Inspection and automation teams in plants and research sites want one robot that carries test gear to a cabinet, works its handle and films the panel. The rooms are narrow, so it must travel ahead and sideways and turn on the spot. It is a mobile base with a six-axis arm, a gripper and a depth camera.

People walk around it, so it must detect them on every side. Floors are indoor concrete or tile, dry but dusty. The teams repair their own machines down to single arm joints and want to reach fuses, battery and computer without lifting the deck. It is a premium product: dependable work counts for more than the lowest price.

The maker is a small special-machine firm with assembly, welding and machining. Regional suppliers offer moulding, forging, sheet work, casting, extrusion, heat treatment, printing, coating and electronics.

| Target | Value |
|---|---|
| Volume | 30 a year |
| Load on the deck | 500 kg, placed by a load chart |
| Crate on the deck | 600 × 400 mm, crosswise |
| Speed, laden, straight ahead | 1 m/s |
| Emergency stop from that speed | within 0.5 m |
| Base with its controls, for 800 mm doors | at most 720 wide, 1,150 long |
| Deck height, for loading by hand | at most 400 mm |
| Mass, empty | at most 220 kg |
| Floor out of true between the wheels | 5 mm, all wheels loaded |
| Load in the gripper | 5 kg |
| Handles to be worked | 600 to 1,400 mm high, 400 mm ahead of the base |
| Tool face | ISO 9409-1-50-4-M6 |
| Supply | 48 V battery, 2 h between charges |

**Design reasoning**

**Sideways with 500 kg on board**

I allow 195 kg for the robot, so the wheels carry about 695 kg. Four steered drive wheels could move it sideways, but they need eight motors and must swivel before each change of direction. Four mecanum wheels do it with four motors. I pay with 32 rollers and care about floor grip.

The wheels are 203 mm across. At 1 m/s they turn at about 95 rpm. A 30:1 gearbox brings a 400 W servo to 2,850 rpm, and each wheel has 30 N m rated. Together that is 4 × 30 / 0.1015 = 1,180 N. A start at 0.1 g takes 680 N, which leaves 500 N for rolling. The motor brakes give 1.3 × 30 = 39 N m a wheel, or 1,540 N in all. That slows 695 kg at 2.2 m/s² and stops it in 0.23 m plus the brakes' delay.

A straight drive would be the simpler one. But bearings and coupling leave only 86 mm between the centre line and the gearbox's output face, and the motor alone is 138 mm long. So the gearbox is a right-angle one and the motor lies along the base.

The wheel hangs outside its bearings. With the load 125 mm behind the middle, the rear axle carries 500 × 9.81 × 375/500 + 960 = 4.6 kN, or 2.3 kN a wheel. The contact also wanders 31 mm across the wheel as the rollers pass. The outer 6206 bearing then sees 2.3 × (96 + 40)/40 = 7.8 kN, against a static rating of about 11 kN. The 30 mm C45 axle bends at 2.3 kN × 96 mm, which is 84 MPa. The skewed rollers also push sideways, by up to 384 N when the brakes hold; at the wheel's radius that raises the two figures to 8.8 kN and 98 MPa. A laden emergency stop backward also shifts weight, so each rear wheel carries about 3.1 kN for a moment. That makes 11.5 kN and 127 MPa, slightly over the bearing's static rating. Before release the outer bearing must become a 6306, with about 16 kN, in a larger block, and the axle's sharp shoulder beside it needs a fatigue sum; both to be tested. I don't put this load on the gearbox shaft; a jaw coupling separates the two.

Each roller is an aluminium core with a polyurethane tread, on two sealed needle bearings. They run on a hardened hollow pin held at both ends in milled wheel plates.

**A floor that isn't flat**

Four wheels on a stiff frame would leave one in the air on a 5 mm error. Springs would cure that, but the deck and the arm's aim would sink with every load. I let the cargo-end axle rock on one pin, ±0.7° between polyurethane buffers. Across the 502 mm track that is 6 mm. Two jack screws lock the other axle level, so both beams are the same part.

The rocker costs stability. The base stands on a triangle: two front wheels and the rear pin. At 125 mm behind the middle it is 251 × 125/500 = 63 mm wide to each side. The load chart therefore allows the load's centre 60 mm off the centre line, 125 mm back and 200 mm above the deck. Laden sideways travel is held to 0.3 m/s and 0.1 g.

**A slot for the scanners**

Two 270° scanners at opposite corners see all round, provided nothing stands outside them. So the body is split. The lower frame and the deck frame are welded from 40 × 40 × 3 S235 tube and joined by four posts, with a 37 mm slot between their covers. The posts stand inside the scanners' blind quarters and, lengthwise, only 20 mm from the wheel axles, so the lower rails hardly bend. A deck rail spans 540 mm between posts. With the load 60 mm to one side it takes 70%, and as a point load at mid-span that gives about 106 MPa, counting its vent hole. The two lashing straps, drawn to 700 N, press a tall load down with up to 4 × 700 = 2,800 N more, half of it on each rail, and pull the deck's rear end up. That makes up to about 160 MPa, where the steel yields at 235.

Bolted aluminium profile would avoid welding, but its joints would have to hold the scanners and axles true under 500 kg. I weld in a jig and drill the cover and deck holes afterwards. Covers are laser-cut 5052 sheet, mostly 2 mm, bent where they wrap a corner. At thirty a year, press tools are out of the question. The deck is 8 mm 6061 plate.

**An arm that can be repaired joint by joint**

A bought arm would save much work, but its joints are usually exchanged whole at its maker's. I build three modules, each a housing with two drives at right angles and one two-axis board. Single joints would need six housings and six boards.

The pedestal puts the shoulder at 355 + 195 + 220 = 770 mm. To grip 400 mm ahead of the base at 1,400 mm height, the wrist must be 279 mm out and 630 mm up, which is 689 mm away. Links of 380 and 420 mm give 800.

Stretched level, with 5 kg in the fingers, the three bending joints ask:

| | Shoulder | Elbow | Wrist bend |
|---|---|---|---|
| Needed, N m | 151 | 81 | 26 |
| Rated / peak, N m | 125 / 204 | 64 / 107 | 31 / 70 |
| Brake at the joint, N m | 252 | 131 | 61 |

These are strain-wave gears of sizes 25, 20 and 17, all 101:1, with crossed-roller bearings that carry the links. One size smaller at the shoulder has 64 N m rated and fails outright. One size larger would make the whole arm heavier for a pose that is seldom used. Within the working window the fingers are 636 mm from the shoulder axis instead of 1,157. The 5 kg then ask 31 N m instead of 57, and the total falls below 125. At the elbow the pose decides. For handles above 920 mm it can stand forward, with the gripper tilted up by up to 5°, and the fingers are within 370 mm of it: the 5 kg ask 18 N m there. Lower down, the shoulder's 135° of travel keeps the elbow above the wrist. The worst height is 920 mm, where wrist, gripper and load, 12 kg together, are only 63 mm nearer to it than at full stretch. That takes 7 N m off the 81 and leaves 74, over the rating of 64. With the gripper tilted up by 20° it falls to about 60.

Housings and links are sand-cast A356: a pattern pays at this volume and a die doesn't. Seats are bored after casting. Each drive is a cartridge of turned parts that slides into its housing behind twelve screws. Black caps of printed nylon cover the boards. The forearm sits on a short taper that doesn't lock, so eight M4 screws free it and uncover the twist joint's screws.

Gears, frameless motors, brakes, encoders, gripper, camera, scanners and battery are bought.

**Cables, building, service**

The arm's supply and control cores run through a tube in every joint, 15 mm in bore at the shoulder and 13 mm beyond. Gripper and camera cables would crowd those tubes, so they hang outside in tied loops. That limits the base joint to 200° each way, the twist to 120°, the bend to 100° and the tool to 180°.

Assembly runs from the welded frame to the axles, belly pan with electrics, battery, covers and wheels. The deck is built aside and bolted on, then the arm goes on module by module. The fuse block stands behind one small side panel, and the battery slides out through the opposite one. Computer and arm controller sit on drawers that come out at the ends once a rim is off.

**Check against the brief**

- Load of 500 kg: not met yet. The frame carries it by calculation, inside the load chart only, but a backward stop overloads the outer wheel bearings. Between the deck's cable grommet and the rear lashing eyes 612 mm are free. A load spread over all of it has its centre 164 mm back, which the chart forbids.
- Crate crosswise: met, with its centre 58 to 125 mm behind the middle at full load.
- Speed of 1 m/s: met by calculation. Stop within 0.5 m: 0.23 m plus delay, to be tested on users' floors. A laden emergency stop sideways, or backward with the load off centre, leans the body onto a buffer for a moment. That stays open: a front wheel then lifts and no longer brakes, so the buffer's load and the stopping distance must be worked out, and so must tipping in an unladen stop. Nor may the load slide off: at full load the stop asks a friction of 2.2 / 9.81 = 0.22, about all that a plastic crate has on painted plate, and with only 20 kg on board up to 1,540 / (215 × 9.81) = 0.73. So the deck has four lashing eyes, and every load gets two ratchet straps lengthwise over it, which are to come with the robot but aren't in the model yet. A load of 200 kg asks most of them: the stop pushes it with 200 × 1,540 / 395 = 780 N, and a friction of 0.2 takes only 390 N. Drawn to 700 N on both sides, the straps press a crate 170 mm high down with about 3.1 × 700 = 2,170 N, which adds 430 N. A lower load is pressed less: at 100 mm height with about 2.4 × 700 = 1,680 N, which adds 340 N and leaves 730 N against the 780. Even at 170 mm the 820 N are only 5% over, on a guessed friction. So every load also gets a rubber mat beneath it, likewise still to be added to the model. At a friction of 0.6 the mat alone takes 0.6 × 200 × 9.81 = 1,180 N; with 20 kg, where the stop asks 0.73, the straps add the rest. To be tested with a light crate, with 200 kg, with a low load and with a full load at the chart's edge.
- Size: met, 641 wide and 1,028 long over key switch and stop buttons. Turning on the spot: met, within a circle of 2 × √(300² + 500²) = 1,166 mm for the base alone; an arm held out ahead needs more. Deck height: met, 355 mm.
- Mass: 195 kg estimated, to be weighed.
- Floor error: met, 6 mm.
- Detection all round: met in layout; the protective fields are to be tested.
- Gripper load of 5 kg: met by calculation for the pads' hold; at the joints met in the working window by calculation, but between about 800 and 920 mm height only with the gripper tilted up by 20°, and not surely: that leaves 6% at the elbow, on masses that must be weighed first; held level there, it asks up to 74 N m of the elbow, which is over its rating. Above 920 mm, with the elbow forward, the slack of the outer cables is to be tested. Missed as a lasting load at full stretch, where shoulder and elbow exceed their rating; there 2.2 kg stay within it, and 5 kg may only pass through. Must the buyer hold 5 kg there for long? Then shoulder and elbow need larger gears, and the arm gets heavier. Until the buyer answers, this miss stays open. Beside people the pads should hold twice the load's 49 N, and for that the thumb must squeeze with 62 N. With 3 N m at each finger it would reach 40 N, and the pads would hold only 2 × 0.8 × 40 = 64 N. So I order the gripper with 5 N m: 5 / 0.075 = 67 N, which holds 2 × 0.8 × 67 = 107 N. The friction of 0.8 is assumed and must be measured: below 0.74 the pads miss twice the load. It may weigh 2.3 kg at most, as the loads on shoulder and elbow assume.
- Handle heights: met, 800 mm of reach for 689 needed.
- Tool face: met, with four M6 on a 50 mm circle, a 31.5 mm recess and a 6 mm dowel hole. Supply: met, 48 V.
- Two hours: the battery holds 48 × 21 = 1,008 Wh, so the mean draw may be 504 W; to be tested.
- Repair and access: met in layout. Dust: the arm's joints are sealed, but two fans move air through open vents in the base, without a filter. The vents need filter mats, which the model lacks; cooling through them is to be tested.
- Thirty a year: met, with no press or die tools. Price: not costed.

design.py (build123d, millimetres) builds the pieces and their assembly, and ends with product, the parts list, where each made piece names the folder of its shop programs. Its other words: bodies: what moves as one, the first standing still; joins: how the copies of a body hold; joints: a tree, each at 0 in the pose drawn; stops: copies that meet at the end of a range; loops: pins that close a linkage; couples: gears, screws, belts and cables; rolls: how it runs on the floor; cables: drawn only; order: each copy with the way it comes from, and how far; show: about six seconds of the product at work; along: threaded on before the wire is fixed; carries: the load of its use; yearly: how many are made in a year; spec: the ratings, loads, sizes and flows of such a product; drives: what moves each axis; tools: tool points with their payload. Part 1 of 5:

FILE: design.py
"""Omnidirectional mobile manipulator: a 500 kg mecanum base with a six-axis collaborative arm, gripper and camera."""

import math
from bisect import bisect
from dataclasses import dataclass
from functools import cache
from itertools import accumulate

from build123d import *


# ---------------------------------------------------------------- sizes: body
LENGTH, WIDTH, CORNER = 1000, 600, 60  # the two scanner corners are round
SKIRT_LOW, SKIRT_TOP, RIM_LOW, DECK_TOP = 40, 240, 277, 355
SKIN, PAN_T, DECK_T, SEAM, COVER_HOLE = 2, 3, 8, 0.8, 5  # seams and screw holes take up the welded frame's scatter
PAN_TOP, FRAME_TOP = SKIRT_LOW + PAN_T, SKIRT_TOP - SKIN
TRAY_TOP, DECK_UNDER = RIM_LOW + SKIN, DECK_TOP - DECK_T
TUBE, TUBE_WALL, TUBE_R, VENT_HOLE = 40, 3, 4, 6  # frame tube
TAB_T, TAB_PAIR, TAB_INSET = 12, 9, 7  # upright bars that take the cover screws
RAIL_X, CROSS_Y, OUTER_Y, POST_Y = 149, 104, 389, 270
TAB_X, TAB_Y = WIDTH / 2 - SKIN, LENGTH / 2 - SKIN
RAIL_L, CROSS_L, OUTRIGGER_L = 2 * (TAB_Y - TAB_T), 2 * RAIL_X - TUBE, TAB_X - TAB_T - RAIL_X - TUBE / 2
SKIRT_ROWS, RIM_ROWS = (54, 226), (290, 340)  # heights of the cover screws
SIDE_TABS, END_TABS = (-OUTER_Y, -CROSS_Y, CROSS_Y, OUTER_Y), (-RAIL_X, RAIL_X, TAB_PAIR)
SKIRT_SIDE_SCREWS, DOOR_SCREW = (OUTER_Y - TAB_PAIR, CROSS_Y + TAB_PAIR), CROSS_Y - TAB_PAIR
END_SCREW = RAIL_X + TAB_PAIR
POST_D, POST_PIN, POST_SHOULDER, POST_SEAL, SEAL_SQUEEZE = 32, 24, 66, (31, 52, 3), 0.4  # a rubber collar is stretched over each post and pushed onto the top cover
POST_H = DECK_UNDER - TUBE_WALL - FRAME_TOP
ARCH_R, PAN_NOTCH = 105, (197, 90)
WELL_X, WELL_HALF, WELL_FOOT, WELL_SCREWS, WELL_HOLE = 196.5, 112, (140, 24), (100, 15), 46  # a sheet box shuts each wheel off from the electrics
VENT_AT, VENT_SLOT, VENT_STEP, VENT_GRID = (205, 138), (15, 3), 15, (5, 7)
PANEL_Z, PANEL, PANEL_WINDOW, PANEL_STEP, PANEL_SCREWS = 169, (98, 56), (90, 32), 29, (86, 46)
PANEL_HOLE = 22.3  # IEC 60947-5-1 hole for 22 mm buttons
LAMP_Y, LAMP_X = -455, (-54, -18, 18, 54)
SONAR_Z, SONAR_END, SONAR_SIDE, SONAR_D, SONAR_PITCH = 315, (-215, 0, 215), 222, 16, 26
STOP_END_X, STOP_SIDE_Y = -80, -410  # stop buttons, on the front rim
ANTENNA_X, ANTENNA_Y, SERVICE_Y, ANTENNA = 80, -455, -410, (36, 12, 14)  # an antenna on each rim, and the service socket on the rear one; across, high, stud
SCANNER_AT = (CORNER - WIDTH / 2, CORNER - LENGTH / 2)
SCANNER_Z, SCANNER_BOX, SCANNER_TOP, BEZEL_D, BEZEL_HOLE = 186, 58, 274, 98, 92
BRACKET_T, BRACKET_W, BRACKET_SCREWS, SCANNER_SCREWS, SCANNER_PAD = 4, 56, 32, 40, (25, 8)
FAN_AT, FAN, FAN_T, FAN_PITCH, FAN_FOOT = (215, -463), 80, 25, 71.5, (60, 19)
RISER_AT, ARM_CABLE_AT, GROMMET_HOLE = (-210, 0), (0, 160), 32  # cable passages
DECK_CABLES = dict(arm=(0, -6, 8), gripper=(-5, 5, 7), camera=(6, 4, 4.5))  # place in the deck's grommet, and diameter
LANE, HOOK, HOOK_WALL, HOOK_SPAN = FRAME_TOP - TUBE - 7, (26, 8), 2.5, 130  # cables pass each wheel at that height, in two hooks
BATTERY, BATTERY_X, ANGLE, ANGLE_T, BAR, BAR_SCREWS = (400, 160, 148), 50, 25, 5, (20, 10, 156), 140
DRIVE_AT, DRIVE_BOARD, DRIVE_SCREWS, BOARD_T = (190, 408), (100, 72), (90, 62), 1.6  # wheel drives
HEAT_T, HEAT_RIB, HEAT_PLINTH, HEAT_RELIEF, PAD_T = 10, 10, 24, 4, 0.8  # the 1 mm gap pad is drawn squeezed
# Bought electrics: size, places with their turn, distance of the two fixing screws. A unit's front is its -y side
PAN_UNITS = {"Contactor": ((62, 46, 58), [(-130, -140, 0), (-50, -140, 0)], 50), "Fuse block": ((120, 60, 50), [(-250, 0, -90)], 100),
             "Converter 24 V": ((100, 70, 32), [(-35, 140, 0)], 80), "Converter 12 V": ((100, 70, 32), [(90, -140, 0)], 80), "Braking resistor": ((115, 40, 22), [(125, 140, 0)], 100),
             "Safety relay": ((80, 45, 36), [(-196, 0, 90)], 60), "Charge relay": ((60, 45, 36), [(-140, 140, 0)], 40)}
DECK_UNITS = {"Computer": ((120, 170, 55), [(-62, -325, 0)], 100), "Network switch": ((110, 70, 28), [(65, -375, 0)], 90), "Inertial unit": ((44, 40, 15), [(65, -265, 0)], 32),
              "Arm controller": ((200, 130, 44), [(0, 345, 180)], 170), "Safety controller": ((114, 99, 22.5), [(-180, 370, -90)], 90)}
BOXED_UNITS = PAN_UNITS | DECK_UNITS
# Sockets in a deck unit's front, in rows from below, each from left to right. The fronts face the deck's open ends and side
SOCKETS = {"Computer": [("CAN", "supply", "front sonars", "camera"), ("rear sonars", "switch", "inertial")], "Inertial unit": [("computer",)],
           "Network switch": [("supply", "safety", "computer", "rear antenna", "service", "front antenna", "arm")], "Arm controller": [("gripper", "arm", "supply", "control", "switch", "24 V")],
           "Safety controller": [("gripper", "end stop", "side stop", "switch", "switch supply", "rear scanner", "key", "front scanner", "supply", "relay")]}
# The fuse block stands right behind the side skirt, with its isolator and fuse holders outward and two rows of terminals on top
FUSE_TERMINALS = [("charge", "24 V", "resistor", "12 V", "from contactors", "to contactors"), ("front left", "front right", "relay", "arm", "minus", "plus", "rear right", "rear left")]
FUSE_ROWS, ISOLATOR, FUSE_HOLDER, FUSE_GRID = 28, (-38, 32, 14), (10, 6), (14, 20, 5, 2)
# Two drawers slide out between the rails once their leads are unplugged: the inner end of each, and what it carries. The safety controller stands on the tray
DRAWERS = {"Computer drawer": (-230, ["Computer", "Network switch", "Inertial unit"]), "Controller drawer": (270, ["Arm controller"])}
DRAWER_W, DRAWER_T, DRAWER_END, DRAWER_SCREWS, DRAWER_GRIP = 250, 4, 482, (200, 470), (80, 20, 458)
DRAWER_TOP = TRAY_TOP + DRAWER_T
PLUG_ROWS, PLUG_BLOCK, PLUG_SIZE = (11, 35), 4, (14, 10)
WHEEL_PLUGS = dict(supply=(-24, -25), control_in=(14, -28), control_out=(29, -28), motor=(-20, 25), brake=(8, 28), encoder=(27, 28))  # on a wheel drive board
CRATE, CRATE_AT, CRATE_TURN = (600, 400, 170), (33, -123), 1.5  # EN 13199 Euro size
LASH_X, LASH_Y, LASH, LASH_T, LASH_SLOT, LASH_PITCH = 210, (-480, 155), (76, 20, 16), 4, (30, 12), 56  # eyes for 25 mm straps, clear of the crate wherever the load chart allows it

# ---------------------------------------------------------------- sizes: running gear
WHEEL_R, WHEELBASE, HALF_TRACK = 101.5, 500, 251
PLATE_D, PLATE_IN, PLATE_OUT, BOSS_D, BOSS_H = 194, 26, 50, 118, 2
HUB_D, HUB_PILOT, HUB_PCD, HUB_SCREWS, HUB_SEAT = 72, 44, 56, 12, 46
ROLLERS, ROLLER_ORBIT, ROLLER_SKEW = 8, 79, 45
ROLLER_R, TREAD_END_R, TREAD_HALF, CORE_HALF, CORE_D = WHEEL_R - ROLLER_ORBIT, 17, 44.5, 45, (24, 32)
NEEDLE, THRUST, THRUST_SUNK, RACE_T = (12, 18, 16), (12.2, 22, 2), 1, 1  # HK 1216 2RS; a bronze washer in each end of the core runs on a hard steel one
PIN_HALF, PIN_BORE, PIN_PLAY, PIN_CHAMFER, ROLLER_SCREW = 54, 6.5, 0.01, 0.3, (6, 120)  # the pin is h6, for the needles to run on
LUG, HEAD_BORE = CORE_HALF + THRUST[2] - THRUST_SUNK + 0.2 + RACE_T, 17  # along a roller's axis, with its end play
HUB_DOWEL, HUB_DOWEL_PCD = (4, 16), 63  # clocks each plate to the hub
POCKET_STEPS, POCKET_OPEN = ((46, 34), (41, LUG)), 20
AXLE_D, AXLE_END_D, AXLE_COLLAR, AXLE_BEARING = 30, 24, 37, (30, 62, 16)  # 6206
KEY, KEY_DEPTH, KEY_TOP, WHEEL_KEY_L, COUPLING_KEY_L = (8, 7), 4, 33.3, 63, 16  # DIN 6885 A
BLOCK_IN, BLOCK_OUT, BLOCK_W, BLOCK_LOW, BLOCK_SEAT = 138, 194, 100, 42, 1.5  # bearing block, from the centre line
BLOCK_SCREWS, GEARBOX_SCREWS = (32, 80), (52, 64)
GEARBOX, GEARBOX_IN, GEARBOX_OUT, MOTOR_FACE, MOTOR, MOTOR_L = 90, 6, 86, 90, 60, 138
MOTOR_PILOT, MOTOR_PCD, MOTOR_SHAFT, GEARBOX_SHAFT, WHEEL_RATIO = 50, 70, 14, 20, 30  # 60 mm servo flange
COUPLING_D, COUPLING_HUB, COUPLING_GAP = 55, 18, 10
COUPLING_MID = GEARBOX_OUT + 1 + COUPLING_HUB + COUPLING_GAP / 2
BEAM_W, BEAM_T, BEAM_CBORE = 110, 36, 9
BEAM_LOW = WHEEL_R + GEARBOX / 2
PIVOT_Z, PIVOT_D, BUSH, HANGER_T, HANGER_R = BEAM_LOW + BEAM_T / 2, 20, (24, 20, 30, 2), 10, 22
HANGER_IN = BEAM_W / 2 + BUSH[3] + 0.5
STOP_D, STOP_ROOM, STOP_GAP, ROCK = 40, FRAME_TOP - TUBE - BEAM_LOW - BEAM_T, 2, 0.7
JACK_D, JACK_HEAD, JACK_L, THIN_NUT = 40, 9, 20, (13, 4)  # two jacks set the front beam level against the rails
WASHER_D, WASHER_T = 40, 8

# ---------------------------------------------------------------- sizes: arm
ARM_Y, PEDESTAL_D, PEDESTAL_BORE, PEDESTAL_H = 290, 154, 116, 195
FOOT_PCD, FOOT_ANGLES, FOOT_PILOT, FOOT_RIM, FOOT_SEAT, FOOT_BORE = 134, (30, 150, 210, 330), 122, 22, 14, 100
FOOT_FLAT, SOCKET_Z, SOCKET_SCREWS, SEAT_PLATE = 66, 24, 40, (200, 10)
# A pilot centres the foot and each output flange, and one dowel clocks it in a radial slot, so the two never fight
FOOT_DOWEL, FOOT_DOWEL_PCD, FOOT_SLOT, OUTPUT_DOWEL_L, OUTPUT_SLOT_PLAY = (6, 16), 138, (8, 8), 14, 0.6  # the foot's slot: length and depth
SHOULDER_H, UPPER_ARM, FOREARM, WRIST_REACH = 220, 380, 420, 155
POSE = dict(base=0, shoulder=2, elbow=-121, twist=-14, bend=29, tool=12)  # from upright
RANGE = dict(base=360, shoulder=135, elbow=150, twist=360, bend=150, tool=360)
WALL, DRAFT, BLEND, BELLY, COVE = 4.5, 1.5, 20, 2.5, 2.5  # castings
FLANGE_T, RIM_T, RIM_W, CAP_WALL, LINK_CAP_H, SEAT_T = 6, 8, 10, 2.5, 8, 6
# Sockets round a joint's drive board, in degrees; all face the cap, and the leads come up through a notch in the rim
JOINT_PLUGS = dict(side_control=3, side_power=34, neck_brake=83, side_motor=115, neck_control=157, neck_power=202, neck_encoder=223, side_brake=245, neck_motor=272, side_encoder=328)
LEAD_SLOT, LEAD_NOTCH = (14, 6), 12  # the slot in a motor can passes the stator's MR30 plug, and the lead then runs outside the brake
TIE, TIE_EYE, TIE_HEAD, UPPER_TIES, FORE_TIE = (3.6, 1.1), (12.4, 7.6), (5, 7), (298, 313), 328  # cable ties: section, the loop round both outer cables, head, and places along the links
GEAR_RATIO, PROUD, SHAFT_FLAT, HAT_SPIGOT, END_PLAY = 101, 3, 0.6, 1.5, 0.03  # a shim leaves each rotor that end play
CENTRE, FIT, PILOT, GLUE = 0.02, 0.04, 0.1, 0.06  # on the diameter: play of the spigot that centres a rotor in its gear, of other small and of large pilots, and bond gap
PRESS, BUSH_PRESS, RING_PRESS, SEAL_PRESS = 0.03, 0.05, 0.09, 0.3  # interference: ground seats, bushes, large rings, rubber


@dataclass(frozen=True)
class Size:
    """One size of double-joint module. A drive's z runs along its axis into the housing, from the housing's face."""

    name: str
    side: int  # from the crossing of the axes to the face of the side joint
    neck: int  # and to the face of the neck joint
    ring_w: int  # bright ring between housing and link
    rim: tuple  # slanted cap face: where it crosses the axis, tilt, radius
    cap: tuple  # height, radius of the crown, edge radius
    link_cap: tuple  # diameter, distance of its seat from the arm's plane, bore under it
    gear: tuple  # strain-wave gear: size, outside, circular spline, flexspline, width of the roller race
    bolts: tuple  # thread, circle in the housing, circle on the output, length of both screws
    screws: tuple  # how many hold the gear in the housing, and how many its output
    motor: tuple  # stator outside and length, rotor outside and bore, watts
    bearing: tuple  # number, bore, outside, width
    guide: tuple  # the same for the sealed bearing between rotor shaft and cable tube
    brake: tuple  # outside, length, screw length, N m
    board: tuple  # drive board: outside, centre hole, pillar circle, pillar length, angle of the leads' notch
    torque: tuple  # rated and peak, N m
    grams: tuple  # gear, motor, brake

    r = property(lambda s: s.gear[1] / 2 + 4)
    spline_d = property(lambda s: s.gear[2])
    screw = property(lambda s: s.bolts[0])
    web = property(lambda s: s.bolts[4] - FLANGE_T - 2 * s.screw + 1)  # a link's wall under the screw heads
    link_face = property(lambda s: s.side + s.ring_w)
    cam_end = property(lambda s: 3 - s.ring_w + s.gear[3] // 5)
    hat = property(lambda s: s.gear[4] - PROUD)
    plate = property(lambda s: s.hat + 3)
    can = property(lambda s: s.plate + 3)
    shelf = property(lambda s: s.can + 4)
    shelf_end = property(lambda s: s.shelf + s.screw + 5)
    stator = property(lambda s: s.can + 3)
    rear = property(lambda s: s.stator + s.motor[1] + 1)
    lip = property(lambda s: s.rear + s.bearing[3] + 1)
    stud = property(lambda s: max(s.bearing[3], 5))  # depth of a pillar's thread
    back = property(lambda s: s.rear + s.stud + 2.5)
    brake_end = property(lambda s: s.back + s.brake[1])
    reader = property(lambda s: s.brake_end + 6)
    board_z = property(lambda s: s.back + s.board[3])
    can_d = property(lambda s: s.motor[0] + 6)
    end_d = property(lambda s: s.bearing[1] - 1)  # both ends of the rotor shaft
    tip = property(lambda s: s.brake_end + 2.5)
    encoder_d = property(lambda s: min(s.brake[0], s.board[2] - 8))
    tube = property(lambda s: (s.guide[1], 1))  # cable tube outside and wall
    tube_d = property(lambda s: s.guide[1] - 0.01)  # g5: the guide bearing floats on it
    guide_seat = property(lambda s: s.guide[2] + 0.03)  # F7: the thin outer ring is bonded, and keeps its size when the brake disc's hub closes the seat


SHOULDER = Size("Shoulder", 65, 134, 15, (50, 22, 56), (26, 46, 18), (94, 147, 50), (25, 110, 85, 63, 18), (4, 102, 77, 35, 20), (12, 16), (85, 24, 53, 36, 400),
                (6806, 30, 42, 7), (6703, 17, 23, 4), (70, 14, 30, 2.5), (76, 14, 66, 35, 136), (125, 204), (1310, 680, 340))
ELBOW = Size("Elbow", 55, 130, 13, (39, 22, 54), (46, 44, 24), (80, 127, 40), (20, 90, 70, 51, 15), (3, 84, 62, 30, 16), (12, 16), (68, 24, 43, 30, 200),
             (6805, 25, 37, 7), (6702, 15, 21, 4), (56, 14, 30, 1.3), (76, 14, 66, 35, 136), (64, 107), (720, 440, 200))
WRIST = Size("Wrist", 49, 112, 11, (36, 20, 46), (38, 38, 16), (72, 106, 30), (17, 80, 60, 43, 14), (3, 74, 54, 30, 16), (12, 16), (60, 20, 38, 30, 100),
             (6705, 25, 32, 4), (6702, 15, 21, 4), (50, 12, 25, 0.6), (66, 13, 58, 30, 200), (31, 70), (570, 230, 130))
SIZES = (SHOULDER, ELBOW, WRIST)
FOOT_H, ROOT = SHOULDER_H - SHOULDER.neck - SHOULDER.ring_w, ELBOW.neck + ELBOW.ring_w
# Links, in rows: place along the link, outer and inner side, half width, fullness of the section
UPPER_ROWS = [(0, -151, -83, 60, 4.5), (20, -151, -83, 59, 4.5), (70, -152, -81, 55, 3.8), (140, -152, -77, 49, 3.2), (250, -147, -73, 43, 3.1),
              (315, -137, -71, 43, 3.4), (362, -131, -71, 49, 4.5), (UPPER_ARM, -131, -71, 50, 4.5)]
FORE_ROWS = [(ROOT + 20, -47, 47, 47, 2), (183, -50, 44, 47, 2), (235, -70, 10, 42, 2.3), (302, -101, -40, 37, 2.6), (350, -110, -56, 38, 3.4),
             (395, -110, -63, 45, 4.5), (FOREARM, -110, -63, 46, 4.5)]
# The forearm sits on a short taper and a face, like a chuck on a spindle nose. Screws square to the taper draw it home, and a dowel clocks it
SPIGOT_L, SPIGOT_BORE, TAPER_D, TAPER_ANGLE, ROOT_L = 14, 69, (86, 72), 30, 30
SPIGOT_SCREWS, SPIGOT_ROW, SPIGOT_WALL, SPIGOT_THREAD, SPIGOT_DOWEL, SPIGOT_DOWEL_PCD = 8, 80, 4, 9, (3, 8), 92  # the row is the taper's diameter at the screws
TAPER_L = (TAPER_D[0] - TAPER_D[1]) / 2 / math.tan(math.radians(TAPER_ANGLE))
THROAT_L = TAPER_L + 2
END_D, END_BORE, END_PCD, END_SCREWS, TOOL_T = 2 * WRIST.r, 62, 75, 6, 10
END_L, END_PORTS, END_PORT_Z = WRIST_REACH - WRIST.neck - WRIST.ring_w - TOOL_T, (150, 175, 200), 16
TOOL_PCD, TOOL_RECESS, TOOL_DOWEL = 50, 31.5, 6  # ISO 9409-1-50-4-M6
ADAPTER_SLOT = 8  # the adapter's spigot centres it, and the dowel clocks it in a radial slot of this length
ADAPTER_D, ADAPTER_T, ADAPTER_EAR, GRIPPER_PCD = 114, 12, (40, 82), 101
MAST_T, MAST_W, MAST_SCREWS, CAMERA_UP, CAMERA, CAMERA_SCREWS = 5, 36, (22, 72), 148, (90, 25, 25), 45
PALM, PALM_H, FINGER_L, FINGER_OPEN, FINGER_SWING, FINGER_W, FINGERTIP_L = 126, 100, 75, 50, 62, 28, 78
FINGER_PIVOTS, FINGER_SPREAD, GRIP_Z, FINGER_FACE = ((26, 92), (48, 82)), 26, 190, -9
FINGER_PAD, FINGER_PAD_AT, FINGER_PAD_SUNK = (2.5, 24, 56), 16, 1.5
MAST_SLOT, CAMERA_PLUG = (46, 14), (20, 11, 8)

CLEAR = {3: 3.4, 4: 4.5, 5: 5.5, 6: 6.6, 8: 9, 10: 11}
PITCH = {3: 0.5, 4: 0.7, 5: 0.8, 6: 1, 8: 1.25, 10: 1.5}
TAP_DRILL = {3: 2.5, 4: 3.3, 5: 4.2, 6: 5, 8: 6.8, 10: 8.5}
CAP_HEAD = {3: 5.5, 4: 7, 5: 8.5, 6: 10, 8: 13, 10: 16}
COUNTERBORE = {3: 6.5, 4: 8, 5: 9.5, 6: 11, 8: 14.5}
CLINCH = {3: (4.2, 6.3, 1.5), 4: (5.4, 7.9, 2)}  # shank, body, height
SUNK = 2.24  # ISO 10642 head, in diameters

# ---------------------------------------------------------------- places
FLIP, HALF_TURN = Rot(180, 0, 0), Rot(0, 0, 180)
HALVES = (Location(), HALF_TURN)  # the base is the same end for end
CORNERS = ((-1, -1), (1, -1), (-1, 1), (1, 1))  # rear left, rear right, front left, front right
LOW = (Align.CENTER, Align.CENTER, Align.MIN)


def up(z):
    return Pos(0, 0, z)


def ring(pcd, n, z=0, start=0):
    return [Rot(0, 0, start + 360 * k / n) * Pos(pcd / 2, 0, z) for k in range(n)]


def grid(dx, dy, z=0):
    return [Pos(x * dx / 2, y * dy / 2, z) for x, y in CORNERS]


def pair(dx, z=0):
    return [Pos(x * dx / 2, 0, z) for x in (-1, 1)]


def flipped(places):
    return [p * FLIP for p in places]


def within(frames, places):
    return [f * p for f in frames for p in places]


def facing(origin, normal, x_dir):
    return Location(Plane(origin, x_dir=x_dir, z_dir=normal))


def on_side(hand, y, z):
    """On the outside of a long side, z outward."""
    return facing((hand * WIDTH / 2, y, z), (hand, 0, 0), (0, hand, 0))


def on_end(x, z):
    """On the outside of the cargo end, z outward."""
    return facing((x, -LENGTH / 2, z), (0, -1, 0), (1, 0, 0))


def radial(r, angle, z):
    return Rot(0, 0, angle) * Pos(r, 0, z) * Rot(0, 90, 0)


def side_tabs(ys):
    return within(HALVES, [Pos(-TAB_X, y) * Rot(0, 0, -90) for y in ys])


def end_tabs(xs):
    return within(HALVES, [Pos(x, -TAB_Y) for x in xs])


SKIRT_TABS = side_tabs(SIDE_TABS) + end_tabs(END_TABS[:2]) + end_tabs(END_TABS[2:])
DECK_TABS = side_tabs(SIDE_TABS[1:3]) + end_tabs(END_TABS[:2])
POSTS = grid(2 * RAIL_X, 2 * POST_Y)
SKIRT_SCREWS = [on_side(h, -y, z) for h in (-1, 1) for y in SKIRT_SIDE_SCREWS for z in SKIRT_ROWS] + [on_end(x, z) for x in (-END_SCREW, 0, END_SCREW) for z in SKIRT_ROWS]
DOOR_SCREWS = [on_side(-1, y, z) for y in (-DOOR_SCREW, DOOR_SCREW) for z in SKIRT_ROWS]
RIM_SCREWS = [on_side(h, -SKIRT_SIDE_SCREWS[1], z) for h in (-1, 1) for z in RIM_ROWS] + [on_end(x, z) for x in (-END_SCREW, END_SCREW) for z in RIM_ROWS]
SONARS = [on_end(x, SONAR_Z) for x in SONAR_END] + [on_side(h, -SONAR_SIDE, SONAR_Z) for h in (-1, 1)]
STOP_BUTTONS = [on_end(STOP_END_X, SONAR_Z), on_side(-1, STOP_SIDE_Y, SONAR_Z)]
REAR_ANTENNA, FRONT_ANTENNA, SERVICE_SOCKET = on_side(1, ANTENNA_Y, SONAR_Z), on_end(ANTENNA_X, SONAR_Z), on_side(1, SERVICE_Y, SONAR_Z)
SOCKET_PLATE = on_side(-1, 0, PANEL_Z)
PANEL_PLACES = [Pos(k * PANEL_STEP, 0, SKIN) for k in (-1, 0, 1)]
LAMPS = [Pos(x, LAMP_Y) for x in LAMP_X]
LASHINGS = [Pos(x * LASH_X, y) for y in LASH_Y for x in (-1, 1)]
LASH_HOLES = within(LASHINGS, pair(LASH_PITCH))
SCANNERS = within(HALVES, [Pos(*SCANNER_AT)])
BRACKET_FACE, BRACKET_ROW = -RAIL_X - TUBE / 2 - SCANNER_PAD[1] - SCANNER_AT[0], FRAME_TOP - TUBE / 2 - SCANNER_Z
BRACKET_HOLES = [facing((BRACKET_FACE - BRACKET_T, y * BRACKET_SCREWS / 2, BRACKET_ROW), (-1, 0, 0), (0, 0, 1)) for y in (-1, 1)]
FANS = within(HALVES, [Pos(*FAN_AT)])
FAN_FACE = facing((0, 0, VENT_AT[1] - PAN_TOP), (0, -1, 0), (1, 0, 0))
FAN_FEET = [Pos(0, -FAN_FOOT[1]) * p for p in pair(FAN_FOOT[0])]
DRIVES = [Pos(x * DRIVE_AT[0], y * DRIVE_AT[1]) * Rot(0, 0, 90 - 90 * y) for x, y in CORNERS]
BARS = [Pos(BATTERY_X + x * (BATTERY[0] + BAR[0] + 1) / 2, 0) * Rot(0, 0, 90) for x in (-1, 1)]
RAIL_BACK, BATTERY_Z = BATTERY[1] / 2 + 2 + ANGLE_T, PAN_TOP + ANGLE_T
HOOK_YS = [y * WHEELBASE / 2 + k * HOOK_SPAN / 2 for y in (-1, 1) for k in (-1, 1)]
WELLS = [Pos(0, y * WHEELBASE / 2) * Rot(0, 0, 90 - 90 * x) * Pos(WELL_X, 0, PAN_TOP) for x, y in CORNERS]  # x outward
WELL_FEET = [Pos(-WELL_SCREWS[1], y * WELL_SCREWS[0] / 2) for y in (-1, 1)]
DRAWER_FIXINGS = grid(DRAWER_SCREWS[0], 2 * DRAWER_SCREWS[1])


def tab_tops(tabs, z=0):
    return within(tabs, [Pos(0, TAB_INSET, z)])


def unit_places(name, z=0):
    return [Pos(x, y, z) * Rot(0, 0, turn) for x, y, turn in BOXED_UNITS[name][1]]


def unit_screws(names):
    return [p for name in names for p in within(unit_places(name), pair(BOXED_UNITS[name][2]))]


def spread(names, length):
    """Even places along a unit's front."""
    return {name: (length - 6) * ((k + 0.5) / len(names) - 0.5) for k, name in enumerate(names)}


def sockets(name):
    """On a deck unit's front, z outward."""
    l, w, h = DECK_UNITS[name][0]
    return {plug: facing((x, -w / 2, min(z, h - PLUG_SIZE[1] + 2)), (0, -1, 0), (1, 0, 0)) for row, z in zip(SOCKETS[name], PLUG_ROWS) for plug, x in spread(row, l).items()}


TERMINALS = {name: Pos(x, side * FUSE_ROWS / 2) for side, row in zip((-1, 1), FUSE_TERMINALS) for name, x in spread(row, PAN_UNITS["Fuse block"][0][0]).items()}
PAN_FIXINGS, FAN_FIXINGS = unit_screws(PAN_UNITS) + within(DRIVES, pair(DRIVE_SCREWS[0])), within(FANS, FAN_FEET)
DRAWER_UNITS, SAFETY_FIXINGS = [name for _, names in DRAWERS.values() for name in names], unit_screws(["Safety controller"])
BEAMS = [Pos(0, y * WHEELBASE / 2, PIVOT_Z) for y in (-1, 1)]
PIVOTS = [facing((0, y * WHEELBASE / 2, PIVOT_Z), (0, y, 0), (1, 0, 0)) for y in (-1, 1)]
AXLES = [facing((0, y * WHEELBASE / 2, WHEEL_R), (x, 0, 0), (0, 0, 1)) for x, y in CORNERS]  # z outward from the centre line, x up
HANDS = [x * y for x, y in CORNERS]  # the top rollers form an X
WHEELS = within(AXLES, [up(HALF_TRACK)])
GEARBOXES = [a * Rot(0, 0, 90 + 90 * h) * up((GEARBOX_IN + GEARBOX_OUT) / 2) for a, h in zip(AXLES, HANDS)]
MOTOR_SEAT = facing((0, MOTOR_FACE, 0), (0, 1, 0), (1, 0, 0))
MOTORS = within(GEARBOXES, [MOTOR_SEAT])
BEAM_HOLES = [Pos(h * x, 0) * p for h in (-1, 1) for x, g in (((GEARBOX_IN + GEARBOX_OUT) / 2, GEARBOX_SCREWS), ((BLOCK_IN + BLOCK_OUT) / 2, BLOCK_SCREWS)) for p in grid(*g)]


def rollers(hand):
    """The rollers of a wheel, z along each pin toward its head."""
    return [p * Rot(hand * ROLLER_SKEW, 0, 0) for p in ring(2 * ROLLER_ORBIT, ROLLERS)]


ALL_ROLLERS = [w * p for w, h in zip(WHEELS, HANDS) for p in rollers(h)]
ROLLER_ENDS = within(ALL_ROLLERS, [Location(), FLIP])
HUB_DOWELS = within(ring(HUB_DOWEL_PCD, 1, 0, 180 / HUB_SCREWS), [end * up(PLATE_IN) for end in (Location(), FLIP)])  # z out of the hub

PEDESTAL = Pos(0, ARM_Y, DECK_TOP)
FOOT = PEDESTAL * up(PEDESTAL_H)
FOOT_HOLES = [Rot(0, 0, a) * Pos(FOOT_PCD / 2, 0) for a in FOOT_ANGLES]
FOOT_PIN = Pos(FOOT_DOWEL_PCD / 2, 0)
FOOT_SOCKET = facing((0, -FOOT_FLAT, SOCKET_Z), (0, -1, 0), (1, 0, 0))
SHOULDER_AT = FOOT * up(SHOULDER_H) * Rot(0, 0, POSE["base"])
UPPER_AT = SHOULDER_AT * Rot(POSE["shoulder"], 0, 0)
ELBOW_AT = UPPER_AT * up(UPPER_ARM) * Rot(POSE["elbow"], 0, 0)
FORE_AT = ELBOW_AT * Rot(0, 0, POSE["twist"])
WRIST_AT = FORE_AT * up(FOREARM) * Rot(POSE["bend"], 0, 0)
TOOL_AT = WRIST_AT * up(WRIST_REACH) * Rot(0, 0, POSE["tool"])
END_AT, PALM_AT = TOOL_AT * up(-TOOL_T - END_L), TOOL_AT * up(ADAPTER_T)
MODULE = {SHOULDER: SHOULDER_AT, ELBOW: ELBOW_AT * FLIP, WRIST: WRIST_AT * FLIP}  # x along the barrel, the neck toward -z


def side_seat(s):
    return facing((-s.side, 0, 0), (1, 0, 0), (0, 0, 1))


def neck_seat(s):
    return up(-s.neck)


def rim_plane(x, tilt):
    t = math.radians(tilt)
    return Plane((x, 0, 0), x_dir=(-math.sin(t), 0, math.cos(t)), z_dir=(math.cos(t), 0, math.sin(t)))


def cap_seat(s):
    return Location(rim_plane(*s.rim[:2]))


def link_cap_seat(s):
    return facing((-s.link_cap[1], 0, 0), (-1, 0, 0), (0, 0, 1))


# Both drives of each module, the side joint first: as the housing holds them, and as their outputs stand
FIXED = {s: [MODULE[s] * side_seat(s), MODULE[s] * neck_seat(s)] for s in SIZES}
BARREL = {SHOULDER: UPPER_AT, ELBOW: UPPER_AT * up(UPPER_ARM), WRIST: FORE_AT * up(FOREARM)}
NECK_LINK = {SHOULDER: FOOT * up(SHOULDER_H), ELBOW: FORE_AT * FLIP, WRIST: TOOL_AT * up(-WRIST_REACH) * FLIP}
OUTPUT = {s: [BARREL[s] * side_seat(s), NECK_LINK[s] * neck_seat(s)] for s in SIZES}


def gear_holes(s, z):
    return ring(s.bolts[1], s.screws[0], z, 180 / s.screws[0])


def output_holes(s, z):
    """Evenly spaced, with the four quarter points left free for the dowel and the cap's screws."""
    places = s.screws[1] + 4
    return [p for k, p in enumerate(ring(s.bolts[2], places, z)) if k % (places // 4)]


def output_dowel(s, z):
    return ring(s.bolts[2], 1, z)


def brake_holes(s, z):
    return ring(s.brake[0] - 7, 3, z)


def shaft_flats(s):
    """Where the flat at each end of a rotor shaft begins and ends: under the wave generator, and under the brake's hub."""
    return (3 - s.ring_w, s.cam_end), (s.back + 1, s.tip)


def pillars(s, z):
    return ring(s.board[2], 3, z, 60)


def lead_hole(s, z):
    return ring(s.motor[0] - LEAD_SLOT[1] - 1, 1, z, 90)


def joint_plug(s, name, z):
    return ring(s.board[0] - 13, 1, z, JOINT_PLUGS[name])[0]


def lead_notch(s, z):
    return ring(s.board[0], 1, z, s.board[4])[0]


def board_place(s):
    """The bridges face the drive, and the sockets the cap."""
    return FIXED[s][0] * up(s.board_z + BOARD_T) * FLIP


def cap_holes(s, z):
    return ring(2 * s.rim[2] - 9, 4, z, 45)


def link_cap_holes(s, z):
    return ring(s.bolts[2], 2, z, 90)


def fingers():
    """Thumb and two fingers, x outward."""
    return [PALM_AT * p for p in FINGER_ROOTS]


FINGER_ROOTS = [HALF_TURN, Pos(0, -FINGER_SPREAD), Pos(0, FINGER_SPREAD)]
FINGER_LINKS = [Pos(x, 0, z) * Rot(0, FINGER_OPEN, 0) for x, z in FINGER_PIVOTS]
FINGERTIP = FINGER_LINKS[0] * up(FINGER_L) * Rot(0, -FINGER_OPEN, 0)
PALM_PORTS = [facing((-PALM / 2, y, z), (-1, 0, 0), (0, 0, 1)) for y, z in ((-4, 42), (22, 42), (22, 16))]
MAST_HOLES = [Pos(0, -MAST_SCREWS[1]) * p for p in pair(MAST_SCREWS[0])]
CAMERA_HOLES = [Pos(0, -CAMERA_UP) * p for p in pair(CAMERA_SCREWS)]
CAMERA_PORT = facing((CAMERA[0] / 2, -CAMERA_UP, ADAPTER_T + MAST_T + 10), (1, 0, 0), (0, 0, 1))
BUNDLE_TIES = [ELBOW_AT * Pos(-32, -48, -60) * Rot(40, 0, 0), TOOL_AT * Pos(-46, -74, 40) * Rot(0, -25, 0)]  # on the outer cables alone: over the elbow, and at the gripper


# ---------------------------------------------------------------- features
def half_section(*points):
    """A turned part's half section through (radius, z), or (radius, z, chamfer) where the corner is broken."""
    corners = []
    for k, p in enumerate(points):
        here = Vector(p[:2])
        corners += [here + (Vector(q[:2]) - here).normalized() * p[2] for q in (points[k - 1], points[(k + 1) % len(points)])] if len(p) > 2 else [here]
    return Face(Wire.make_polygon([(c.X, 0, c.Y) for c in corners]))


def ring_section(bore, outside, z0, z1, edge=0.3):
    return half_section((bore / 2, z0, edge), (outside / 2, z0, edge), (outside / 2, z1, edge), (bore / 2, z1, edge))


def sink(places, *profile):
    """Cuts a round hole of that (radius, z) profile at each place of the part being built; holes run toward -z."""
    tool = Solid.revolve(half_section((0, profile[0][1]), *profile, *([(0, profile[-1][1])] if profile[-1][0] else [])), 360, Axis.Z)
    add([tool.moved(p) for p in places], mode=Mode.SUBTRACT)


def drilled(places, d, depth, above=1):
    sink(places, (d / 2, above), (d / 2, -depth))


def tapped(places, m, depth):
    core, floor = TAP_DRILL[m] / 2, -depth - 2.5 * PITCH[m]
    sink(places, (m / 2, 0.5), (m / 2, -depth), (core, -depth), (core, floor), (0, floor - 0.6 * core))


def dowelled(places, d, depth):
    core = d / 2 - 0.1
    sink(places, (d / 2, 0.5), (d / 2, -depth), (core, -depth), (core, -depth - 0.6), (0, -depth - 0.6 - 0.6 * core))


def counterbored(places, m, depth, above):
    """The places lie on the screws' seats."""
    sink(places, (COUNTERBORE[m] / 2, above), (COUNTERBORE[m] / 2, 0), (CLEAR[m] / 2, 0), (CLEAR[m] / 2, -depth))


def open_pockets(places, d, height):
    """Round pockets that run out toward +x of each place, so that they leave no feather edge on a rim."""
    with BuildSketch() as pocket:
        with Locations((POCKET_OPEN / 2, 0)):
            SlotCenterToCenter(POCKET_OPEN, d)
    add([Solid.extrude(pocket.face(), (0, 0, height)).moved(p) for p in places], mode=Mode.SUBTRACT)


def countersunk(places, m, depth):
    sink(places, (SUNK * m / 2 + 1, 1), (CLEAR[m] / 2, (CLEAR[m] - SUNK * m) / 2), (CLEAR[m] / 2, -depth))


def body_outline(inset):
    """Plan of the body, that far inside its skin."""
    with BuildSketch() as plan:
        Rectangle(WIDTH - 2 * inset, LENGTH - 2 * inset)
        fillet([v for v in plan.vertices() if v.X * v.Y > 0], CORNER - inset)
        fillet([v for v in plan.vertices() if v.X * v.Y < 0], max(2 * SKIN - inset, SKIN))
    return plan.sketch


def wrap_outline(open_at):
    """Plan of a cover that wraps the cargo end and stops that far short of the middle."""
    with BuildSketch() as plan:
        add(body_outline(0))
        add(body_outline(SKIN), mode=Mode.SUBTRACT)
        with Locations((0, -open_at)):
            Rectangle(2 * WIDTH, LENGTH, align=(Align.CENTER, Align.MIN), mode=Mode.SUBTRACT)
    return plan.sketch


def tube_outline():
    with BuildSketch(Plane.YZ) as section:
        RectangleRounded(TUBE, TUBE, TUBE_R)
        RectangleRounded(TUBE - 2 * TUBE_WALL, TUBE - 2 * TUBE_WALL, TUBE_R - TUBE_WALL, mode=Mode.SUBTRACT)
    return section.sketch


def angle_outline(plane, leg, foot, t=BRACKET_T):
    """A bent bracket: the leg stands on the plane's origin, and the foot runs toward -x from its face."""
    with BuildSketch(plane) as section:
        Polygon((0, 0), (0, leg), (-t, leg), (-t, t), (-foot, t), (-foot, 0), align=None)
        fillet(section.vertices().sort_by_distance((-t, t))[0], t)
        fillet(section.vertices().sort_by_distance((0, 0))[0], 2 * t)
    return section.sketch


def link_section(z, x0, x1, half, n, lean, closed=True):
    """A link's outline across z: x0 to x1 at the parting, n for how full it is. Both halves lean in by the draft."""
    x, wide, edges = (x0 + x1) / 2, (x1 - x0) / 2, []
    for high in (half, -half):
        turns = [k * math.pi / 400 for k in range(401)]
        rise = [abs(math.sin(t)) ** (2 / n) if 0 < k < 400 else 0 for k, t in enumerate(turns)]
        fine = [Vector(x + (wide - lean * half * r) * math.copysign(abs(math.cos(t)) ** (2 / n), math.cos(t)), high * r, z) for t, r in zip(turns, rise)]
        run = [0, *accumulate((b - a).length for a, b in zip(fine, fine[1:]))]
        spots = [(bisect(run, s := run[-1] * k / 12) - 1, s) for k in range(1, 12)]
        points = [fine[0], *(fine[i] + (fine[i + 1] - fine[i]) * ((s - run[i]) / (run[i + 1] - run[i])) for i, s in spots), fine[-1]]
        ways = [Vector(-lean * half, way * high, 0).normalized() * (run[-1] / 12) for way in (1, -1)]
        edges.append(Edge.make_spline(points, ways, parameters=list(range(13)), scale=False))
    return Wire(edges if closed else [edges[0], Edge.make_line((x0, 0, z), (x1, 0, z))])


def even(rows, count=20):
    """Rows at even steps, on curves that pass through the given ones and never overshoot them."""
    steps = [b[0] - a[0] for a, b in zip(rows, rows[1:])]
    rates = [[(v - u) / h for u, v in zip(a, b)] for a, b, h in zip(rows, rows[1:], steps)]
    slopes = [rates[0], *([2 * p * q / (p + q) if p * q > 0 else 0 for p, q in zip(a, b)] for a, b in zip(rates, rates[1:])), rates[-1]]
    out = []
    for i in range(count):
        s, k = i * sum(steps) / (count - 1), 0
        while k < len(steps) - 1 and s > steps[k]:
            s, k = s - steps[k], k + 1
        t, h = s / steps[k], steps[k]
        out.append([(1 + 2 * t) * (1 - t) ** 2 * a + t * (1 - t) ** 2 * h * p + t * t * (3 - 2 * t) * b + t * t * (t - 1) * h * q for a, b, p, q in zip(rows[k], rows[k + 1], slopes[k], slopes[k + 1])])
    return out


def link_body(rows, round_ends, wall=0):
    """A link lofted through its rows, with a barrel about x at the ends named; with a wall, the room inside it."""
    rows, lean = even(rows), math.tan(math.radians(DRAFT))
    near = [(rows[max(k - 1, 0)], rows[min(k + 1, len(rows) - 1)]) for k in range(len(rows))]
    slant = [[wall * math.hypot(1, (b[i] - a[i]) / (b[0] - a[0])) for i in (1, 2, 3)] for a, b in near]
    rows = [(z, x0 + w[0], x1 - w[1], half - w[2], n) for (z, x0, x1, half, n), w in zip(rows, slant)]
    body = Solid.make_loft([link_section(*r, lean) for r in rows])
    return body.fuse(*(Solid.revolve(Face(link_section(*rows[k], lean, False)), 180 if k == 0 else -180, Axis((0, 0, rows[k][0]), (-1, 0, 0))) for k in round_ends))


def barrel(s, wall=0):
    """A module's barrel, swelling from the side joint to the slanted cap face and running on past both."""
    x, tilt, r = s.rim
    circles = []
    for f in (-0.25, 0, 0.25, 0.5, 0.75, 1, 1.25, 1.5):
        g = min(max(f, 0), 1)
        circles.append(Wire.make_circle(s.r + (r - s.r) * g * g * (3 - 2 * g) + BELLY * math.sin(math.pi * g) - wall, rim_plane((s.side + x) * f - s.side, tilt * g * g)))
    return Solid.make_loft(circles)


def rod(place, d, z0, z1):
    return Solid.make_cylinder(d / 2, z1 - z0, Plane((0, 0, z0), x_dir=(-1, 0, 0))).moved(place)


@cache
def module_body(s, stock=0):
    """Barrel and neck blended into one; stock lengthens all three ends."""
    body = barrel(s).fuse(rod(neck_seat(s), 2 * s.r, -stock, s.neck))
    crotch = [e for e in body.edges().filter_by(GeomType.BSPLINE) if all(abs(math.hypot(p.X, p.Y) - s.r) < 0.01 for p in (e @ 0.3, e @ 0.6)) and e.center().Z < -5]
    return body.fillet(BLEND, crotch).split(Plane.YZ.offset(-s.side - stock)).split(rim_plane(*s.rim[:2]).offset(stock), Keep.BOTTOM)


@cache
def module_room(s):
    """The cast room between the two drive seats and the cap rim."""
    rim, neck = rim_plane(*s.rim[:2]).offset(-RIM_T), rod(neck_seat(s), 2 * (s.r - WALL), s.shelf_end, s.neck - 22)
    neck = neck.fillet(COVE, neck.edges().sort_by(Axis.Z)[:1]).cut(rod(side_seat(s), 2 * s.r - 2, -5, s.shelf_end)).split(rim, Keep.BOTTOM)
    room = barrel(s, WALL).split(Plane.YZ.offset(s.shelf_end - s.side)).split(rim, Keep.BOTTOM)
    return room.fillet(COVE, room.faces().filter_by(GeomType.PLANE).edges()).fuse(neck)


def blended(body, s):
    """Blends the collar of that size into the link."""
    collar = next(f for f in body.faces().filter_by(GeomType.CYLINDER) if any(e.geom_type == GeomType.CIRCLE and abs(e.radius - s.r) < 0.01 for e in f.edges()))
    return body.solid().fillet(2 * COVE, collar.edges().filter_by(GeomType.BSPLINE).sort_by(SortBy.LENGTH, reverse=True))


def barrel_pads(s, place):
    """Metal left in a link's barrel under the output screws and under the cap."""
    at = place * side_seat(s)
    inner, outer = -s.ring_w - FLANGE_T - s.web - 1.5, s.side - s.link_cap[1] + SEAT_T
    return [rod(at, 2 * s.r + 4, inner, 0), rod(at, s.link_cap[0] + 2 * WALL, outer - 30, outer)]


@cache
def upper_arm_body():
    collars = [rod(p * side_seat(s), 2 * s.r, -s.ring_w - 30, -s.ring_w) for s, p in ((SHOULDER, Location()), (ELBOW, up(UPPER_ARM)))]
    return blended(link_body(UPPER_ROWS, (0, -1)).fuse(*collars), SHOULDER)


@cache
def upper_arm_room():
    return link_body(UPPER_ROWS, (0, -1), WALL).cut(*barrel_pads(SHOULDER, Location()), *barrel_pads(ELBOW, up(UPPER_ARM)))


@cache
def forearm_body():
    root = Solid.revolve(half_section((0, SPIGOT_L), (ELBOW.r, SPIGOT_L), (ELBOW.r, ROOT_L), (ELBOW.r - 9, ROOT_L + 15), (0, ROOT_L + 15)), 360, Axis.Z).moved(up(ROOT))
    return blended(link_body(FORE_ROWS, (-1,)).fuse(root, rod(up(FOREARM) * side_seat(WRIST), 2 * WRIST.r, -WRIST.ring_w - 25, -WRIST.ring_w)), WRIST)


@cache
def forearm_room():
    throat, flare = TAPER_D[1] / 2, ELBOW.r - TAPER_D[1] / 2
    pad = Solid.revolve(half_section((0, 0), (ELBOW.r, 0), (ELBOW.r, THROAT_L + flare), (throat, THROAT_L), (0, THROAT_L)), 360, Axis.Z).moved(up(ROOT + SPIGOT_L))
    return link_body(FORE_ROWS, (-1,), WALL).cut(pad, *barrel_pads(WRIST, up(FOREARM)))


def barrel_features(s, place):
    """Machines one barrel of the link being built: flange recess, screw seats with their driver holes, dowel, cap seat."""
    face, cap = place * side_seat(s) * up(-s.ring_w), place * link_cap_seat(s)
    through = s.link_cap[1] - s.link_face
    sink([face], (s.spline_d / 2 + 0.5, 0), (s.spline_d / 2, -0.5), (s.spline_d / 2, -FLANGE_T), (s.link_cap[2] / 2, -FLANGE_T), (s.link_cap[2] / 2, -through - 1))
    drilled([cap], s.link_cap[0] + 1, 0, above=10)
    counterbored(within([face], flipped(output_holes(s, -FLANGE_T - s.web))), s.screw, s.web + 0.5, above=through - FLANGE_T - s.web + 1)
    dowelled(within([face], output_dowel(s, -FLANGE_T)), s.screw, 3.5)
    drilled(within([cap], link_cap_holes(s, 0)), 3, SEAT_T + 1)


def output_features(s, face):
    """Dowel hole and screw holes in a turned part whose recess takes a drive's output flange; z points toward the drive."""
    drilled(within([face], output_holes(s, -FLANGE_T)), CLEAR[s.screw], s.web + 0.5, above=0.2)
    drilled(within([face], output_dowel(s, -FLANGE_T)), s.screw, s.web + 0.5, above=0.2)


# ---------------------------------------------------------------- frames
@cache
def make_frame_tube(length):
    with BuildPart() as tube:
        extrude(tube_outline(), length / 2, both=True)
        drilled([FLIP * up(TUBE / 2)], VENT_HOLE, TUBE_WALL + 1)
    return tube.part


def make_cross_tube():
    return make_frame_tube(CROSS_L)


def make_outrigger():
    return make_frame_tube(OUTRIGGER_L)


@cache
def make_rail():
    with BuildPart() as rail:
        add(make_frame_tube(RAIL_L))
        drilled([facing((x, TUBE / 2, 0), (0, 1, 0), (1, 0, 0)) for x in HOOK_YS], 3, TUBE_WALL + 1)
    return rail.part


@cache
def make_scanner_pad():
    with BuildPart() as pad:
        Box(BRACKET_W, *SCANNER_PAD, align=LOW)
        drilled(pair(BRACKET_SCREWS, SCANNER_PAD[1]), 5, SCANNER_PAD[1] + 1)
    return pad.part


@cache
def make_cable_hook():
    """Its screw lies on the z axis, and it hangs toward -y from the rail's face at z = 0."""
    (reach, width), t, floor = HOOK, HOOK_WALL, LANE - FRAME_TOP + TUBE / 2 - 3.5
    with BuildPart() as hook:
        with BuildSketch(Plane.YZ) as side:
            Polygon((5, 0), (5, t), (floor, t), (floor, reach - t), (floor + 8, reach - t), (floor + 8, reach / 2), (floor + 8 + t, reach / 2), (floor + 8 + t, reach), (floor - t, reach), (floor - t, 0), align=None)
            fillet(side.vertices(), 1)
        extrude(amount=width / 2, both=True)
        drilled([up(t)], CLEAR[3], t + 1)
    return hook.part


@cache
def make_deck_rail():
    with BuildPart() as rail:
        add(make_frame_tube(RAIL_L))
        drilled(pair(2 * POST_Y, TUBE / 2), CLEAR[10], TUBE_WALL + 1)
        drilled(flipped(pair(2 * POST_Y, -TUBE / 2)), POST_PIN + 1, TUBE_WALL + 1)
    return rail.part

def tab_holes(low, top, rows):
    """A tab's face holes, then those in its two ends. Its face lies on y = 0 and its foot on z = 0."""
    face = [facing((x, 0, z - low), (0, -1, 0), (1, 0, 0)) for x in (-TAB_PAIR, TAB_PAIR) for z in rows]
    return face, [Pos(0, TAB_INSET, top - low), Pos(0, TAB_INSET) * FLIP]


@cache
def make_tab(low, top, rows):
    face, ends = tab_holes(low, top, rows)
    with BuildPart() as tab:
        Box(TUBE, TAB_T, top - low, align=(Align.CENTER, Align.MIN, Align.MIN))
        drilled(face, 4, TAB_T + 1)
        tapped(ends, 4, 10)
    return tab.part


def make_skirt_tab():
    return make_tab(PAN_TOP, FRAME_TOP, SKIRT_ROWS)


def make_deck_tab():
    return make_tab(TRAY_TOP, DECK_UNDER, RIM_ROWS)


@cache
def make_hanger():
    top, cheek = FRAME_TOP - PIVOT_Z, 1.5 * HANGER_R
    with BuildPart() as hanger:
        with BuildSketch() as plate:
            Polygon((-cheek, -HANGER_R), (cheek, -HANGER_R), (CROSS_L / 2, top - TUBE), (CROSS_L / 2, top), (-CROSS_L / 2, top), (-CROSS_L / 2, top - TUBE), align=None)
            fillet(plate.vertices().group_by(Axis.Y)[0], HANGER_R)
            Circle(PIVOT_D / 2, mode=Mode.SUBTRACT)
        extrude(amount=HANGER_T)
    return hanger.part


@cache
def make_post():
    with BuildPart() as post:
        revolve(half_section((0, 0), (POST_D / 2, 0, 1), (POST_D / 2, POST_SHOULDER, 1), (POST_PIN / 2, POST_SHOULDER), (POST_PIN / 2, POST_H, 1), (0, POST_H)), Axis.Z)
        tapped([up(POST_H)], 10, 20)
    return post.part


def bar_screws(z):
    return [Pos(x, RAIL_BACK - BAR_SCREWS / 2, z) for x in (-BARS[1].position.X, -BARS[0].position.X, BARS[0].position.X, BARS[1].position.X)]


@cache
def make_battery_rail():
    """Angle with its heel on the x axis, drilled for either side."""
    with BuildPart() as rail:
        with BuildSketch(Plane.YZ):
            Polygon((0, 0), (0, ANGLE), (ANGLE_T, ANGLE), (ANGLE_T, ANGLE_T), (ANGLE, ANGLE_T), (ANGLE, 0), align=None)
        extrude(amount=TAB_X - TAB_T, both=True)
        drilled(bar_screws(ANGLE_T), 5, ANGLE_T + 1)
    return rail.part


@cache
def make_battery_bar():
    with BuildPart() as bar:
        Box(BAR[2], BAR[0], BAR[1], align=LOW)
        drilled(pair(BAR_SCREWS, BAR[1]), CLEAR[5], BAR[1] + 1)
    return bar.part


@cache
def make_pedestal_seat():
    with BuildPart() as seat:
        Box(CROSS_L, *SEAT_PLATE, align=LOW)
        drilled(within([up(SEAT_PLATE[1])], FOOT_HOLES), CLEAR[8] + 1, SEAT_PLATE[1] + 1)
    return seat.part


# ---------------------------------------------------------------- covers
@cache
def make_belly_pan():
    with BuildPart() as pan:
        with BuildSketch():
            add(body_outline(SKIN + SEAM))
            with Locations([(x * (PAN_NOTCH[0] + WIDTH / 4), y * WHEELBASE / 2) for x, y in CORNERS]):
                RectangleRounded(WIDTH / 2, 2 * PAN_NOTCH[1], 5, mode=Mode.SUBTRACT)
            with Locations(tab_tops(SKIRT_TABS) + PAN_FIXINGS + FAN_FIXINGS + within([up(-PAN_TOP)], within(WELLS, WELL_FEET))):
                Circle(COVER_HOLE / 2, mode=Mode.SUBTRACT)
            with Locations(within(BARS, pair(BAR_SCREWS))):
                Circle(CLEAR[6] / 2, mode=Mode.SUBTRACT)
        extrude(amount=PAN_T)
    return pan.part


@cache
def make_top_cover():
    with BuildPart() as lid:
        with BuildSketch():
            add(body_outline(SKIN + SEAM))
            for places, d in ((tab_tops(SKIRT_TABS), COVER_HOLE), (POSTS, POST_D + 10), (SCANNERS, BEZEL_HOLE), (LAMPS, PANEL_HOLE), ([Pos(*RISER_AT)], GROMMET_HOLE)):
                with Locations(places):
                    Circle(d / 2, mode=Mode.SUBTRACT)
        extrude(amount=SKIN)
    return lid.part


@cache
def make_end_skirt():
    with BuildPart() as skirt:
        extrude(up(SKIRT_LOW) * wrap_outline(CROSS_Y + SEAM), SKIRT_TOP - SKIRT_LOW, dir=(0, 0, 1))
        drilled([on_side(h, -WHEELBASE / 2, WHEEL_R) for h in (-1, 1)], 2 * ARCH_R, SKIN + 1)
        drilled(SKIRT_SCREWS, COVER_HOLE, SKIN + 1)
        with BuildSketch(Plane(on_end(*VENT_AT))):
            with GridLocations(VENT_STEP, VENT_STEP, *VENT_GRID):
                SlotOverall(*VENT_SLOT, rotation=45)
        extrude(amount=-SKIN, mode=Mode.SUBTRACT)
    return skirt.part


SIDE_PANEL = on_side(-1, 0, (SKIRT_LOW + SKIRT_TOP) / 2) * up(-SKIN)


@cache
def make_battery_door():
    with BuildPart() as door:
        Box(2 * CROSS_Y, SKIRT_TOP - SKIRT_LOW, SKIN, align=LOW)
        drilled([SIDE_PANEL.inverse() * p for p in DOOR_SCREWS], COVER_HOLE, SKIN + 1)
    return door.part


@cache
def make_side_skirt():
    window = SIDE_PANEL.inverse() * SOCKET_PLATE
    with BuildPart() as skirt:
        add(make_battery_door())
        with BuildSketch(Plane(window)):
            RectangleRounded(*PANEL_WINDOW, 3)
            with Locations(grid(*PANEL_SCREWS)):
                Circle(CLINCH[3][0] / 2)
        extrude(amount=-SKIN, mode=Mode.SUBTRACT)
    return skirt.part
